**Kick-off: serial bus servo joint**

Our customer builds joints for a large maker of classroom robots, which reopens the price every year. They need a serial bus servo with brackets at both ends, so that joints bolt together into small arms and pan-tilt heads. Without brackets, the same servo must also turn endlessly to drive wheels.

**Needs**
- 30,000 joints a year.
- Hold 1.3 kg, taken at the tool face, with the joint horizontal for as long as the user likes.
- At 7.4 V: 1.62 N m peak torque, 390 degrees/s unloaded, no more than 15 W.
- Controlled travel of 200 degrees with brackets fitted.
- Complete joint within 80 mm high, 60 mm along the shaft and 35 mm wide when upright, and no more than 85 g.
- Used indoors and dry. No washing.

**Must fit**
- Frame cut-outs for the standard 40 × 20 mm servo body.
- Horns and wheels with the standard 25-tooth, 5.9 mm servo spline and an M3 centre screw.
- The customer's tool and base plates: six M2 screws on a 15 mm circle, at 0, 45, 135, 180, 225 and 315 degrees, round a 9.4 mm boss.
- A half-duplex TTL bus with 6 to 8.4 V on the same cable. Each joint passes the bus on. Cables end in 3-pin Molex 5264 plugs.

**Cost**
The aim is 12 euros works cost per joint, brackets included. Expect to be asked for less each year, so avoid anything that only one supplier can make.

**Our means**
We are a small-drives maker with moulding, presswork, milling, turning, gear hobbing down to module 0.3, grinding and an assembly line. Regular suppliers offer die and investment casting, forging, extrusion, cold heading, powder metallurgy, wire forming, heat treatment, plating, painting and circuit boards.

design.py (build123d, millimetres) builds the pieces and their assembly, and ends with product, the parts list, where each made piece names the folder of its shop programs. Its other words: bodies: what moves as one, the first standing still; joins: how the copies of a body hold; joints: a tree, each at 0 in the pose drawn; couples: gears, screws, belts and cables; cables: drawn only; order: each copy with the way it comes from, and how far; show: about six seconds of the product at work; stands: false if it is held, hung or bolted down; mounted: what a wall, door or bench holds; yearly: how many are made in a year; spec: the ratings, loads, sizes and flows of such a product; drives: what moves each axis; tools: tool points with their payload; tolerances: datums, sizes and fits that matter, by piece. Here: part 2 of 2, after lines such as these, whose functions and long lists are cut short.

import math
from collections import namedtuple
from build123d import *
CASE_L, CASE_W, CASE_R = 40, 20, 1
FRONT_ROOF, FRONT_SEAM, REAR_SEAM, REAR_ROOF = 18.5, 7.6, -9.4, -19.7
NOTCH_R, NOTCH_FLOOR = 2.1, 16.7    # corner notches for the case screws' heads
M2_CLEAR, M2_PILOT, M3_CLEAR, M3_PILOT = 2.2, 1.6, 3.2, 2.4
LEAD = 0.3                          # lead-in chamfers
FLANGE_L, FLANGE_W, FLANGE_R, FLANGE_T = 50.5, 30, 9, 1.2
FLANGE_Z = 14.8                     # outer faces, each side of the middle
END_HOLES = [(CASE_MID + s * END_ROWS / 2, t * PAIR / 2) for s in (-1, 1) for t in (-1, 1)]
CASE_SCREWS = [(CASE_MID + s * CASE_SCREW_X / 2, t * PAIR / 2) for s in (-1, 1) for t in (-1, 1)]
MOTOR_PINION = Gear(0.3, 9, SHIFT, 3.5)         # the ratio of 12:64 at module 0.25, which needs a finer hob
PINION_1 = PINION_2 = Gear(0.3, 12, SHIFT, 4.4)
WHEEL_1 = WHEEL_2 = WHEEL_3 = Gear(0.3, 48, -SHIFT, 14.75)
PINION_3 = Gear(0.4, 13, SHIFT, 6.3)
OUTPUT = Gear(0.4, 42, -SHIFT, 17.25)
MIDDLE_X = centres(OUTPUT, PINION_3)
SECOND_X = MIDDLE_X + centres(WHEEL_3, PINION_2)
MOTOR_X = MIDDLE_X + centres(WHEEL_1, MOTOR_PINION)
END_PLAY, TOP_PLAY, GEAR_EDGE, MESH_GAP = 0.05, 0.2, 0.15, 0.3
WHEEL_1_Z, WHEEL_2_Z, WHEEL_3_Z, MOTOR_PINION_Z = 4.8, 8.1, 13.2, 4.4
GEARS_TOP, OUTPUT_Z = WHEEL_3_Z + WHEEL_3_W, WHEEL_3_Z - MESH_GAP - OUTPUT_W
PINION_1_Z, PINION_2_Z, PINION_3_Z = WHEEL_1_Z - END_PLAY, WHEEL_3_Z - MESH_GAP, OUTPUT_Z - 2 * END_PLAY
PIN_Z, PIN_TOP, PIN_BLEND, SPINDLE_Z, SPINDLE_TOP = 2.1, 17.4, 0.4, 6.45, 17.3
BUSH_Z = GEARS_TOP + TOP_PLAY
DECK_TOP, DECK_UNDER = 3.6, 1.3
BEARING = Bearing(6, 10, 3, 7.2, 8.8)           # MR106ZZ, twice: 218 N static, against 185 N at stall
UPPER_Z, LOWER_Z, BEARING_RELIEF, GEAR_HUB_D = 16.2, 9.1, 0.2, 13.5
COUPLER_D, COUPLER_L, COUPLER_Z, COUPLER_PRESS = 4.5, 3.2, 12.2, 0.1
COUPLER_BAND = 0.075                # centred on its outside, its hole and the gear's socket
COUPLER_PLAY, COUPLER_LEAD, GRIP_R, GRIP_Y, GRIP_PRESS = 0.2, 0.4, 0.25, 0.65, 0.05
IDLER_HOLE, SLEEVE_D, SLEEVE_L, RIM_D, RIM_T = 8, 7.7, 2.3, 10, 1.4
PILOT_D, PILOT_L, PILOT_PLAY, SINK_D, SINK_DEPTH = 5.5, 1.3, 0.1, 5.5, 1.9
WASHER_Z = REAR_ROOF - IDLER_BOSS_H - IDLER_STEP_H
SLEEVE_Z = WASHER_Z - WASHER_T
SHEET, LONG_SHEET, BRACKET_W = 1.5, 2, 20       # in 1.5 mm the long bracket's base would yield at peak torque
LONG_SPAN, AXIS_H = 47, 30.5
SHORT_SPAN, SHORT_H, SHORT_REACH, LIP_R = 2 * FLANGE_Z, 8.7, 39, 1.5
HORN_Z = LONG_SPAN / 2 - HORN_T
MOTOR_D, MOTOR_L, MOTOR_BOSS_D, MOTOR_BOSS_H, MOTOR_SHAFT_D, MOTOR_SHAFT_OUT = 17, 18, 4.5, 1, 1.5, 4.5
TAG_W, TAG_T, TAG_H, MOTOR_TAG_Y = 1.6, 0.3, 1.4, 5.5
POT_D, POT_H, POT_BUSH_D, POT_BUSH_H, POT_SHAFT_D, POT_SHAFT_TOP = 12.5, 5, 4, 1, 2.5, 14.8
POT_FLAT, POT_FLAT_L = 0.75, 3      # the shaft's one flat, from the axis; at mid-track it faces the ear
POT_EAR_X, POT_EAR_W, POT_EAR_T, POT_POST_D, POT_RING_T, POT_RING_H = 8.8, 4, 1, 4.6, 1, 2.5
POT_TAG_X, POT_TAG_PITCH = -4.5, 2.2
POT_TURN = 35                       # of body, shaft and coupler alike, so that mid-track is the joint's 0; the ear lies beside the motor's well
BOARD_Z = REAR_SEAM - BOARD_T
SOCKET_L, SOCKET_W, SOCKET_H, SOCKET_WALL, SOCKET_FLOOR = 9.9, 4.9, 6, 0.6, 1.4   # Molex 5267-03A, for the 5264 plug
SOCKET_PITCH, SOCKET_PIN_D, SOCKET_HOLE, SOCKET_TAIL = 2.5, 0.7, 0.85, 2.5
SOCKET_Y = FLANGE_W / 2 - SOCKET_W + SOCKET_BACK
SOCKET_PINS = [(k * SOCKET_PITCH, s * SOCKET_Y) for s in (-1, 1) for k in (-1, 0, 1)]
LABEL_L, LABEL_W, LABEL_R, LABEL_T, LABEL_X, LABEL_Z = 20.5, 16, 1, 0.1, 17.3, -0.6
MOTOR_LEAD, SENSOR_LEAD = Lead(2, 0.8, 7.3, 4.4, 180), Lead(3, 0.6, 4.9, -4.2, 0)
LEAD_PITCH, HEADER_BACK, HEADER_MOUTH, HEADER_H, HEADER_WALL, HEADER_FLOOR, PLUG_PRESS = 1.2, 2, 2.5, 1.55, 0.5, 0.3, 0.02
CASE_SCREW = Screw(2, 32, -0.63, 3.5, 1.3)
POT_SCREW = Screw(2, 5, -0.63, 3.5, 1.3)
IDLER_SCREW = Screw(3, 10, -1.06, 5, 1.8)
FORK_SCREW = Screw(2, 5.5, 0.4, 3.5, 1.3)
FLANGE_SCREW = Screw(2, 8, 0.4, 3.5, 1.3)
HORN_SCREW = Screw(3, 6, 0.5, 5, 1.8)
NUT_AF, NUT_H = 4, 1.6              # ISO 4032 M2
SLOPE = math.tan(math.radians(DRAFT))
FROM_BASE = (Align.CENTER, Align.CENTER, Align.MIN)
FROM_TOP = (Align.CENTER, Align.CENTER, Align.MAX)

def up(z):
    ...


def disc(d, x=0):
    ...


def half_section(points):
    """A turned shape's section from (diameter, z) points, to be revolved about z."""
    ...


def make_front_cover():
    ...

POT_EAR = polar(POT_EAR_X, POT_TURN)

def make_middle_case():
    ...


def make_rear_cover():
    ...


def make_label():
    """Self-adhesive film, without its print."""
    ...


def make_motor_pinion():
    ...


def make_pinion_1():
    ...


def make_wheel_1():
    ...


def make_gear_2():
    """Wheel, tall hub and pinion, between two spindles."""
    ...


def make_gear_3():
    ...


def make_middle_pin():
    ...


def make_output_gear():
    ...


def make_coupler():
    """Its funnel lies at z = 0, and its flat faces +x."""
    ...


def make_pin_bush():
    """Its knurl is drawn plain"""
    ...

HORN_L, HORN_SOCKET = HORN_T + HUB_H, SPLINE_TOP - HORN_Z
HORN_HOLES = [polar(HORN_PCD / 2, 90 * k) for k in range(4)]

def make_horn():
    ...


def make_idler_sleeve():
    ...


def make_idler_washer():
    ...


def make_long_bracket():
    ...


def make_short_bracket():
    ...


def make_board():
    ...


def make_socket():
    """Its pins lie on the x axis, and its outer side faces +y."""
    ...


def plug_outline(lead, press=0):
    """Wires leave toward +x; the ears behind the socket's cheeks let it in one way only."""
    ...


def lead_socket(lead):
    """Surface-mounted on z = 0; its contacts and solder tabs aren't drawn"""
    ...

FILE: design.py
def lead_plug(lead):
    with BuildPart() as plug:
        extrude(up(HEADER_FLOOR) * plug_outline(lead, PLUG_PRESS), HEADER_H - HEADER_FLOOR, dir=(0, 0, 1))
        chamfer(plug.edges().group_by(Axis.Z)[0], 0.15)
    return plug.part


def make_socket_pin():
    with BuildPart() as pin:
        extrude(up(-SOCKET_TAIL) * disc(SOCKET_PIN_D), SOCKET_TAIL + SOCKET_H - LEAD)
        chamfer(pin.edges().filter_by(GeomType.CIRCLE), 0.2)
    return pin.part


def make_motor():
    """The can's front lies on z = 0."""
    with BuildPart() as motor:
        Cylinder(MOTOR_D / 2, MOTOR_L, align=FROM_TOP)
        fillet(motor.edges().group_by(Axis.Z)[-1], 0.8)
        chamfer(motor.edges().group_by(Axis.Z)[0], LEAD)
        Cylinder(MOTOR_BOSS_D / 2, MOTOR_BOSS_H, align=FROM_BASE)
        chamfer(motor.edges().group_by(Axis.Z)[-1], LEAD)
        with Locations((0, 0, -MOTOR_L)):
            Cylinder(MOTOR_BOSS_D / 2, MOTOR_BOSS_H, align=FROM_TOP)
            with GridLocations(0, 2 * MOTOR_TAG_Y, 1, 2):
                Box(TAG_T, TAG_W, TAG_H, align=FROM_TOP)
        Hole(MOTOR_SHAFT_D / 2 + 0.02)
    return motor.part


def make_motor_shaft():
    """Its rear end is bare, and stands on an anvil while the pinion is pressed on."""
    foot = -MOTOR_L - MOTOR_BOSS_H
    with BuildPart() as shaft:
        extrude(up(foot) * disc(MOTOR_SHAFT_D), MOTOR_SHAFT_OUT - foot)
        chamfer(shaft.edges().group_by(Axis.Z)[-1], GEAR_EDGE)
    return shaft.part


def make_potentiometer():
    """Its front lies on z = 0; the ear clocks it."""
    with BuildPart() as pot:
        Cylinder(POT_D / 2, POT_H, align=FROM_TOP)
        chamfer(pot.edges().group_by(Axis.Z)[-1], LEAD)
        Cylinder(POT_BUSH_D / 2, POT_BUSH_H, align=FROM_BASE)
        with BuildSketch(up(-POT_H)):
            with Locations((POT_EAR_X / 2, 0)):
                SlotOverall(POT_EAR_X + POT_EAR_W - 0.4, POT_EAR_W)
            with Locations((POT_EAR_X, 0)):
                Circle(M2_CLEAR / 2, mode=Mode.SUBTRACT)
        extrude(amount=POT_EAR_T)
        with Locations((POT_TAG_X, 0, -POT_H)):
            with GridLocations(0, POT_TAG_PITCH, 1, 3):
                Box(TAG_T, 1, TAG_H, align=FROM_TOP)
        with Locations((0, 0, POT_BUSH_H)):
            Cylinder(POT_SHAFT_D / 2 + 0.02, POT_H, align=FROM_TOP, mode=Mode.SUBTRACT)
    return pot.part


def make_potentiometer_shaft():
    foot, top = POT_BUSH_H - POT_H + END_PLAY, POT_SHAFT_TOP - DECK_UNDER
    with BuildPart() as shaft:
        extrude(up(foot) * disc(POT_SHAFT_D), top - foot)
        chamfer(shaft.edges().group_by(Axis.Z)[-1], LEAD)
        with BuildSketch(Plane.XZ):
            Polygon((POT_FLAT, top - POT_FLAT_L), (POT_SHAFT_D, top - POT_FLAT_L), (POT_SHAFT_D, top), (POT_FLAT - LEAD, top), (POT_FLAT, top - LEAD), align=None)
        extrude(amount=POT_SHAFT_D, both=True, mode=Mode.SUBTRACT)
    return shaft.part


def inner_ring(b):
    with BuildPart() as ring:
        revolve(half_section([(b.bore + 0.2, 0), (b.inner_land, 0), (b.inner_land, b.width), (b.bore + 0.2, b.width), (b.bore, b.width - 0.1), (b.bore, 0.1)]), Axis.Z)
    return ring.part


def outer_ring(b):
    """Shields, balls and cage are one recessed band"""
    gap, w = b.inner_land + 0.1, b.width
    with BuildPart() as ring:
        revolve(half_section([(gap, 0.2), (b.outer_land, 0.2), (b.outer_land, 0), (b.outer - 0.2, 0), (b.outer, 0.1), (b.outer, w - 0.1),
                              (b.outer - 0.2, w), (b.outer_land, w), (b.outer_land, w - 0.2), (gap, w - 0.2)]), Axis.Z)
    return ring.part


def pan_screw(s):
    """The head bears on z = 0; cross recess."""
    point, arm = 0.12 * s.d, 0.6 * s.head
    with BuildPart() as screw:
        Cylinder(s.head / 2, s.head_h, align=FROM_BASE)
        fillet(screw.edges().group_by(Axis.Z)[-1], 0.6 * s.head_h)
        Cylinder(s.d / 2, s.length, align=FROM_TOP)
        chamfer(screw.edges().group_by(Axis.Z)[0], point)
        for plane in (Plane.XZ, Plane.YZ):
            with BuildSketch(plane):
                Polygon((-arm / 6, 0.15), (arm / 6, 0.15), (arm / 2, s.head_h), (-arm / 2, s.head_h), align=None)
            extrude(amount=s.d / 8, both=True, mode=Mode.SUBTRACT)
    return screw.part


def make_nut():
    with BuildPart() as nut:
        with BuildSketch():
            RegularPolygon(NUT_AF / 2, 6, major_radius=False)
        extrude(amount=NUT_H)
        revolve(half_section([(2, 0), (NUT_AF, 0), (NUT_AF + 1, 0.3), (NUT_AF + 1, NUT_H - 0.3), (NUT_AF, NUT_H), (2, NUT_H)]), Axis.Z, mode=Mode.INTERSECT)
    return nut.part


# ================================================================ Assembly

SERVO = Location(Plane((0, 0, AXIS_H), x_dir=(0, 0, 1), z_dir=(-1, 0, 0)))


def place(x=0, y=0, z=0, turn=0, flip=False):
    """A place in the servo's frame; flip points the piece's +z to the rear."""
    return SERVO * Location((x, y, z), (0, 0, turn)) * Location((0, 0, 0), (180 * flip, 0, 0))


def spot(x=0, y=0, z=0):
    return [-z, y, AXIS_H + x]


def way(x=0, y=0, z=0):
    return [-z, y, x]


def lead_place(lead):
    return place(lead.x, lead.y, BOARD_Z, lead.turn, flip=True)


def label_place(side):
    y = CASE_W / 2 - (LABEL_Z - REAR_SEAM) * SLOPE
    return SERVO * Location(Plane((LABEL_X, side * y, LABEL_Z), x_dir=(1, 0, 0), z_dir=(0, side, SLOPE)))


# The gears stand tooth in gap.
GEAR_2_TURN, GEAR_1_TURN = 180 / PINION_2.teeth, 180 / PINION_1.teeth
FORK_SCREWS = HORN_HOLES[1:]
LIP_SCREWS = END_HOLES[2:]

if __name__ == "__main__":
    socket, socket_pin, label, bush, nut = make_socket(), make_socket_pin(), make_label(), make_pin_bush(), make_nut()
    case_screw, fork_screw, flange_screw = pan_screw(CASE_SCREW), pan_screw(FORK_SCREW), pan_screw(FLANGE_SCREW)
    inner, outer = inner_ring(BEARING), outer_ring(BEARING)
    assembly = Compound(children=[
        Location() * make_long_bracket(),  # Long bracket-1
        Location((0, 0, AXIS_H + SHORT_REACH), (180, 0, 0)) * make_short_bracket(),  # Short bracket-1
        place() * make_front_cover(),  # Front cover-1
        place() * make_middle_case(),  # Middle case-1
        place() * make_rear_cover(),  # Rear cover-1
        *[label_place(side) * label for side in (-1, 1)],  # Label
        place(MOTOR_X, 0, DECK_UNDER) * make_motor(),  # Motor-1
        place(MOTOR_X, 0, DECK_UNDER) * make_motor_shaft(),  # Motor shaft-1
        place(MOTOR_X, 0, MOTOR_PINION_Z) * make_motor_pinion(),  # Motor pinion-1
        place(MIDDLE_X, 0, WHEEL_1_Z, GEAR_1_TURN) * make_wheel_1(),  # First wheel-1
        place(MIDDLE_X, 0, PINION_1_Z, GEAR_1_TURN) * make_pinion_1(),  # First pinion-1
        place(SECOND_X, 0, WHEEL_2_Z, GEAR_2_TURN) * make_gear_2(),  # Second gear-1
        place(MIDDLE_X, 0, GEARS_TOP, flip=True) * make_gear_3(),  # Third gear-1
        place(z=LOWER_Z) * make_output_gear(),  # Output gear-1
        place(z=COUPLER_Z, turn=POT_TURN) * make_coupler(),  # Sensor coupler-1
        place(MIDDLE_X, 0, PIN_Z) * make_middle_pin(),  # Middle pin-1
        *[place(x, 0, BUSH_Z) * bush for x in (MIDDLE_X, SECOND_X)],  # Pin bush
        *[place(z=z) * inner for z in (UPPER_Z, LOWER_Z)],  # Bearing inner ring
        *[place(z=z) * outer for z in (UPPER_Z, LOWER_Z)],  # Bearing outer ring
        place(z=DECK_UNDER, turn=POT_TURN) * make_potentiometer(),  # Potentiometer-1
        place(z=DECK_UNDER, turn=POT_TURN) * make_potentiometer_shaft(),  # Potentiometer shaft-1
        place(*POT_EAR, DECK_UNDER - POT_H, flip=True) * pan_screw(POT_SCREW),  # Potentiometer screw-1
        place(z=BOARD_Z) * make_board(),  # Board-1
        *[place(0, side * SOCKET_Y, REAR_SEAM, 90 - 90 * side) * socket for side in (-1, 1)],  # Socket
        *[place(x, y, REAR_SEAM) * socket_pin for x, y in SOCKET_PINS],  # Socket pin
        lead_place(MOTOR_LEAD) * lead_socket(MOTOR_LEAD),  # Motor socket-1
        lead_place(MOTOR_LEAD) * lead_plug(MOTOR_LEAD),  # Motor plug-1
        lead_place(SENSOR_LEAD) * lead_socket(SENSOR_LEAD),  # Sensor socket-1
        lead_place(SENSOR_LEAD) * lead_plug(SENSOR_LEAD),  # Sensor plug-1
        *[place(x, y, NOTCH_FLOOR) * case_screw for x, y in CASE_SCREWS],  # Case screw
        place(z=HORN_Z) * make_horn(),  # Horn-1
        place(z=HORN_Z + HORN_L, turn=45) * pan_screw(HORN_SCREW),  # Horn screw-1
        place(z=WASHER_Z, flip=True) * make_idler_washer(),  # Idler washer-1
        place(z=SLEEVE_Z + PILOT_L, flip=True) * make_idler_sleeve(),  # Idler sleeve-1
        place(z=SLEEVE_Z - SLEEVE_L - RIM_T + SINK_DEPTH, flip=True) * pan_screw(IDLER_SCREW),  # Idler screw-1
        *[place(x, y, LONG_SPAN / 2 + LONG_SHEET, 45) * fork_screw for x, y in FORK_SCREWS],  # Fork screw
        *[place(x, y, side * (FLANGE_Z + SHEET), 45, side < 0) * flange_screw for side in (1, -1) for x, y in LIP_SCREWS],  # Flange screw
        *[place(x, y, side * (FLANGE_Z - FLANGE_T), 0, side > 0) * nut for side in (1, -1) for x, y in LIP_SCREWS],  # Flange nut
    ])


def copies(name, count):
    return [f"{name}-{k + 1}" for k in range(count)]


def made(folder, material, finish):
    return {"folder": folder, "material": material, "finish": finish}


def bought(name, material, finish, grams):
    return {"bought": name, "material": material, "finish": finish, "grams": grams}


def screw_entry(s, finish, grams):
    kind = f"M{s.d} x {s.length} pan head screw with locking patch" if s.pitch > 0 else f"{s.d} x {s.length} thread-forming pan head screw for plastics"
    thread = {"male": True, "d": s.d, "pitch": s.pitch, "from": [0, 0, 0], "to": [0, 0, -s.length]}
    return {**bought(f"{kind}, cross recess, head {s.head}", "steel", finish, grams), "threads": [thread]}


def coupler_fit(d, z):
    return {"at": [0, d / 2, z], "size": [-COUPLER_BAND / 2, COUPLER_BAND / 2]}


def put(names, direction=None, travel=0):
    step = {"put": [names] if isinstance(names, str) else names}
    return {**step, "from": direction, "travel": travel} if direction else step


def gear_hinge(name, x, z):
    return {"name": name, "type": "hinge", "on": "case", "moves": name, "at": spot(x, 0, z), "axis": FRONT}


WIRE_Z = BOARD_Z - (HEADER_H + HEADER_FLOOR) / 2    # where the wires leave their plugs


def wire(lead, colour, *through):
    return {"d": lead.wire, "finish": f"{colour} plastic", "through": [["case", spot(*point), way(*heading)] for point, heading in through]}


def motor_wire(side, colour):
    """From its tag along the rear cover's floor, and round a service loop into the plug."""
    run, tag_y = DECK_UNDER - MOTOR_L - 0.9, side * MOTOR_TAG_Y
    x, y, loop = MOTOR_LEAD.x - HEADER_MOUTH, MOTOR_LEAD.y + side * LEAD_PITCH / 2, (WIRE_Z - run) / 2
    swerve = (y - tag_y) / 2
    across = [((x + 2 * swerve, tag_y, run), (-1, 0, 0)), ((x + swerve, y - swerve, run), (0, 1, 0))] if side < 0 else []
    return wire(MOTOR_LEAD, colour, ((MOTOR_X - TAG_T / 2, tag_y, run), (-1, 0, 0)), *across,
                ((x, y, run), (-1, 0, 0)), ((x - loop, y, run + loop), (0, 0, 1)), ((x, y, WIRE_Z), (1, 0, 0)))


def sensor_wire(k, colour):
    """From its tag along the board's front, and through the board's notch into the plug."""
    tag = Vector(POT_TAG_X, k * POT_TAG_PITCH, DECK_UNDER - POT_H - TAG_H).rotate(Axis.Z, POT_TURN)
    x, y, loop = SENSOR_LEAD.x + HEADER_MOUTH, SENSOR_LEAD.y + k * LEAD_PITCH, 2
    run = WIRE_Z + 2 * loop
    return wire(SENSOR_LEAD, colour, (tag, (0, 0, -1)), ((tag.X + tag.Z - run, tag.Y, run), (1, 0, 0)),
                ((x, y, run), (1, 0, 0)), ((x + loop, y, run - loop), (0, 0, -1)), ((x, y, WIRE_Z), (-1, 0, 0)))


FRONT, REAR, ABOVE, BELOW = way(z=1), way(z=-1), way(1), way(-1)
CASE_PLASTIC, BRACKET_BLACK = "#1b1c1f plastic", "#20222a paint"
GEAR_STEEL = "case-hardening steel 16MnCr5"
MOTOR = "brushed DC servo motor 17 x 18, 7.4 V, 3.2 ohm, 17900 rpm, 7.3 mN m at 2 A"
POTENTIOMETER = "servo potentiometer 5k linear, 12.5 mm, 220 degree track, without stops, D shaft with its flat to the ear at mid-track"
SOCKET = "3-pin shrouded socket 2.5 mm, 3 A, Molex 5267-03A, for 5264 plugs"
BALL_BEARING = "ball bearing MR106ZZ 6 x 10 x 3"

product = {
    "name": "Serial bus servo with U-brackets",
    "yearly": 30000,
    "pieces": {
        "Long bracket": made("long_bracket", "aluminium 5052-H32", BRACKET_BLACK),
        "Short bracket": made("short_bracket", "aluminium 5052-H32", BRACKET_BLACK),
        "Front cover": made("front_cover", "PA6-GF30", CASE_PLASTIC),
        "Middle case": made("middle_case", "PA6-GF30", CASE_PLASTIC),
        "Rear cover": made("rear_cover", "PA6-GF30", CASE_PLASTIC),
        "Label": made("label", "PET", "#2a2b30 plastic"),
        "Motor pinion": made("motor_pinion", "brass C360", "brass"),
        "First wheel": made("wheel_1", "brass C260", "brass"),
        "First pinion": made("pinion_1", "alloy steel 42CrMo4", "steel"),
        "Second gear": made("gear_2", GEAR_STEEL, "steel"),
        "Third gear": made("gear_3", GEAR_STEEL, "steel"),
        "Output gear": made("output_gear", GEAR_STEEL, "nickel"),
        "Middle pin": made("middle_pin", GEAR_STEEL, "steel"),
        "Sensor coupler": made("coupler", "acetal (POM)", "white plastic"),
        "Pin bush": made("pin_bush", "brass C360", "brass"),
        "Board": made("board", "FR4", "#1c6b3c plastic"),
        "Horn": made("horn", "aluminium 6061-T6", "aluminium"),
        "Idler washer": made("idler_washer", "acetal (POM)", "#b4b8b8 plastic"),
        "Idler sleeve": made("idler_sleeve", "brass C360", "nickel"),
        "Motor": bought(MOTOR, "steel", "zinc steel", 17),
        "Motor shaft": bought(MOTOR, "steel", "steel", 0.3),
        "Potentiometer": bought(POTENTIOMETER, "plastic", "#24507a plastic", 1.5),
        "Potentiometer shaft": bought(POTENTIOMETER, "brass", "brass", 0.7),
        "Socket": bought(SOCKET, "plastic", "white plastic", 0.15),
        "Socket pin": bought(SOCKET, "brass", "tin", 0.03),
        "Motor socket": bought("2-way surface-mount socket 1.2 mm, 2.5 A, Molex 78171-0002", "plastic", "black plastic", 0.03),
        "Motor plug": bought("2-way keyed crimp plug 1.2 mm, 2.5 A, Molex 78172-0002", "plastic", "white plastic", 0.03),
        "Sensor socket": bought("3-way surface-mount socket 1.2 mm, 2 A, Molex 78171-0003", "plastic", "black plastic", 0.04),
        "Sensor plug": bought("3-way keyed crimp plug 1.2 mm, 2 A, Molex 78172-0003", "plastic", "white plastic", 0.04),
        "Bearing inner ring": bought(BALL_BEARING, "steel", "steel", 0.25),
        "Bearing outer ring": bought(BALL_BEARING, "steel", "steel", 0.45),
        "Case screw": screw_entry(CASE_SCREW, "blackened steel", 0.7),
        "Potentiometer screw": screw_entry(POT_SCREW, "zinc steel", 0.17),
        "Idler screw": screw_entry(IDLER_SCREW, "nickel", 0.6),
        "Horn screw": screw_entry(HORN_SCREW, "nickel", 0.55),
        "Fork screw": screw_entry(FORK_SCREW, "nickel", 0.19),
        "Flange screw": screw_entry(FLANGE_SCREW, "nickel", 0.23),
        "Flange nut": {"bought": "ISO4032 M2", "finish": "nickel"},
    },
    "bodies": {
        "bracket": ["Long bracket-1", "Horn-1", "Horn screw-1", *copies("Fork screw", 3), "Output gear-1", "Sensor coupler-1", "Potentiometer shaft-1",
                    "Bearing inner ring-1", "Bearing outer ring-2"],
        "case": ["Middle case-1", "Front cover-1", "Rear cover-1", *copies("Case screw", 4), *copies("Label", 2), "Motor-1", "Middle pin-1",
                 *copies("Pin bush", 2), "Bearing outer ring-1", "Bearing inner ring-2", "Potentiometer-1", "Potentiometer screw-1",
                 "Board-1", *copies("Socket", 2), *copies("Socket pin", 6), "Motor socket-1", "Motor plug-1", "Sensor socket-1", "Sensor plug-1",
                 "Idler washer-1", "Idler sleeve-1", "Idler screw-1",
                 "Short bracket-1", *copies("Flange screw", 4), *copies("Flange nut", 4)],
        "gear 3": ["Third gear-1"],
        "gear 2": ["Second gear-1"],
        "gear 1": ["First pinion-1", "First wheel-1"],
        "rotor": ["Motor shaft-1", "Motor pinion-1"],
    },
    # The board and the bearings' inner rings are shut in and have no join; the potentiometer's flat keys it to the coupler.
    "joins": [
        ["Motor pinion-1", "Motor shaft-1", "press"],
        ["First wheel-1", "First pinion-1", "press"],
        ["Middle pin-1", "Middle case-1", "press"],
        ["Sensor coupler-1", "Output gear-1", "press"],
        *[[bush, "Front cover-1", "press"] for bush in copies("Pin bush", 2)],
        ["Bearing outer ring-1", "Front cover-1", "press"],
        ["Bearing outer ring-2", "Output gear-1", "press"],
        ["Motor-1", "Middle case-1", "glue"],
        *[[label, "Middle case-1", "glue"] for label in copies("Label", 2)],       # self-adhesive
        *[[pin, "Board-1", "solder"] for pin in copies("Socket pin", 6)],
        *[[f"{lead} socket-1", "Board-1", "solder"] for lead in ("Motor", "Sensor")],
        *[[f"{lead} plug-1", f"{lead} socket-1", "press"] for lead in ("Motor", "Sensor")],
    ],
    # The sensor is driven without play. One core pin forms the coupler's hole and its ribs, so they share a band.
    "tolerances": {
        "Sensor coupler": {"features": [coupler_fit(d, COUPLER_L / 2) for d in (COUPLER_D + COUPLER_PRESS, POT_SHAFT_D + COUPLER_PLAY)]},
        "Output gear": {"features": [coupler_fit(COUPLER_D, COUPLER_Z + COUPLER_L / 2 - LOWER_Z)]},
    },
    # The controller holds any angle within 200 degrees. Without the long bracket the output also turns endlessly
    "joints": [
        {"name": "output", "type": "hinge", "on": "bracket", "moves": "case", "at": spot(z=UPPER_Z), "axis": FRONT, "range": [-100, 100]},
        gear_hinge("gear 3", MIDDLE_X, WHEEL_3_Z),
        gear_hinge("gear 2", SECOND_X, WHEEL_2_Z),
        gear_hinge("gear 1", MIDDLE_X, WHEEL_1_Z),
        gear_hinge("rotor", MOTOR_X, DECK_UNDER),
    ],
    "couples": [
        {"follows": "gear 3", "drive": "output", "ratio": OUTPUT.teeth / PINION_3.teeth, "between": ["Third gear-1", "Output gear-1"]},
        {"follows": "gear 2", "drive": "gear 3", "ratio": -WHEEL_3.teeth / PINION_2.teeth, "between": ["Second gear-1", "Third gear-1"]},
        {"follows": "gear 1", "drive": "gear 2", "ratio": -WHEEL_2.teeth / PINION_1.teeth, "between": ["First pinion-1", "Second gear-1"]},
        {"follows": "rotor", "drive": "gear 1", "ratio": -WHEEL_1.teeth / MOTOR_PINION.teeth, "between": ["Motor pinion-1", "First wheel-1"]},
    ],
    # The controller limits the motor to 2 A: 7.3 mN m x 275.7 x 0.81 = 1.63 N m at stall, a third of it for good; 6 V gives 1.8 A and 1.48 N m.
    # At 7.4 V: 17900 rpm / 275.7 = 65 rpm.
    "drives": [{"joint": "output", "by": ["Motor-1", "Motor shaft-1"], "rated": 0.54, "peak": 1.62, "speed": 390, "brake": False}],
    "tools": [{"on": "Short bracket-1", "at": spot(SHORT_REACH), "payload_kg": 1.3}],
    # Supply: 6 to 8.4 V, 2 A at stall, from the bus through either socket (3 A; ground, supply, data); the other socket passes the bus on.
    # Logic: 5 V, 20 mA, from the board's regulator U3, for the controller U1, the bus buffer U2 and the potentiometer.
    # Motor: H-bridge Q1 to Q4 (12 A) with gate driver U4, socket J3 and the motor plug (2.5 A), the red and the black 28 AWG wire.
    # The controller reads the current at shunt R9, on ADC6, and trims the duty to hold it to 2 A,
    # and the motor's power, reckoned from current, duty and supply voltage, to 14 W.
    # Potentiometer: U1's ADC0, socket J4 and the sensor plug, three 30 AWG wires. Thermistor and supply divider: on the board, ADC1 and ADC2.
    # There is no brake or stop button: a torque-off command or a reset opens the bridge. No wire crosses the joint.
    # Motor and potentiometer come to the line with their leads on. After 2 s at stall the firmware drops the current to 0.67 A
    "cables": [
        *[motor_wire(side, colour) for side, colour in ((1, "red"), (-1, "black"))],
        *[sensor_wire(k, colour) for k, colour in ((1, "red"), (0, "yellow"), (-1, "green"))],
    ],
    "order": [
        {"group": "gear 1", "steps": [put("First pinion-1"), put("First wheel-1", REAR, 4)]},
        {"group": "motor", "steps": [put(["Motor-1", "Motor shaft-1"]), put("Motor pinion-1", FRONT, 4)]},
        {"group": "output gear", "steps": [put("Output gear-1"), put("Sensor coupler-1", REAR, 8),
                                           put(["Bearing inner ring-2", "Bearing outer ring-2"], REAR, 5)]},
        {"group": "front cover", "steps": [put("Front cover-1"), put(["Bearing inner ring-1", "Bearing outer ring-1"], REAR, 14),
                                           put(copies("Pin bush", 2), REAR, 12)]},
        {"group": "board", "steps": [put("Board-1"), put(["Socket-1", *copies("Socket pin", 6)[:3]], FRONT, 6),
                                     put(["Socket-2", *copies("Socket pin", 6)[3:]], FRONT, 6), put(["Motor socket-1", "Sensor socket-1"], REAR, 4)]},
        put("Middle case-1"),
        put("@gear 1", FRONT, 12),
        put("Middle pin-1", FRONT, 14),
        put("@motor", REAR, 18),
        put(["Potentiometer-1", "Potentiometer shaft-1"], REAR, 26),
        put("Potentiometer screw-1", REAR, 14),
        put("Second gear-1", FRONT, 14),
        # The nest backs the potentiometer while the coupler is pushed onto its shaft.
        put("@output gear", FRONT, 10),     # the coupler's flat is lined up with the shaft's, which stands in view above the journal
        put("Third gear-1", FRONT, 16),
        put("@front cover", FRONT, 20),
        put("@board", REAR, 16),
        put(["Motor plug-1", "Sensor plug-1"], REAR, 10),
        put("Rear cover-1", REAR, 12),
        put(copies("Case screw", 4), FRONT, 42),
        put("Label-1", [0, -1, 0], 8),
        put("Label-2", [0, 1, 0], 8),
        # The servo is powered and sent to mid-track, where a spline tooth points along the case, and the horn goes on square to it.
        # The sensor's own error is stored in the controller as its zero; the track has 10 degrees to spare at each end.
        put("Horn-1", FRONT, 6),
        put("Horn screw-1", FRONT, 9),
        put("Idler washer-1", REAR, 4),
        put("Long bracket-1", BELOW, 28),
        put("Idler sleeve-1", REAR, 6),
        put("Idler screw-1", REAR, 12),
        put(copies("Fork screw", 3), FRONT, 10),
        put(copies("Flange nut", 4), ABOVE, 7),
        put("Short bracket-1", ABOVE, 8),
        put(copies("Flange screw", 4)[:2], FRONT, 22),
        put(copies("Flange screw", 4)[2:], REAR, 22),
    ],
    "show": [
        {"move": {"output": 100}, "seconds": 1.3},
        {"move": {"output": -100}, "seconds": 2.2},
        {"move": {"output": 45}, "seconds": 1.5},
        {"move": {"output": 0}, "seconds": 1},
    ],
    # Unloaded it stands on the long bracket; at work that is bolted down, by screws that aren't part of it
    "stands": False,
    "mounted": ["Long bracket-1"],
    "spec": {"grams": 78, "volts": 7.4, "watts": 15, "loads": [{"joint": "output", "newton_metres": 1.62}]},
}
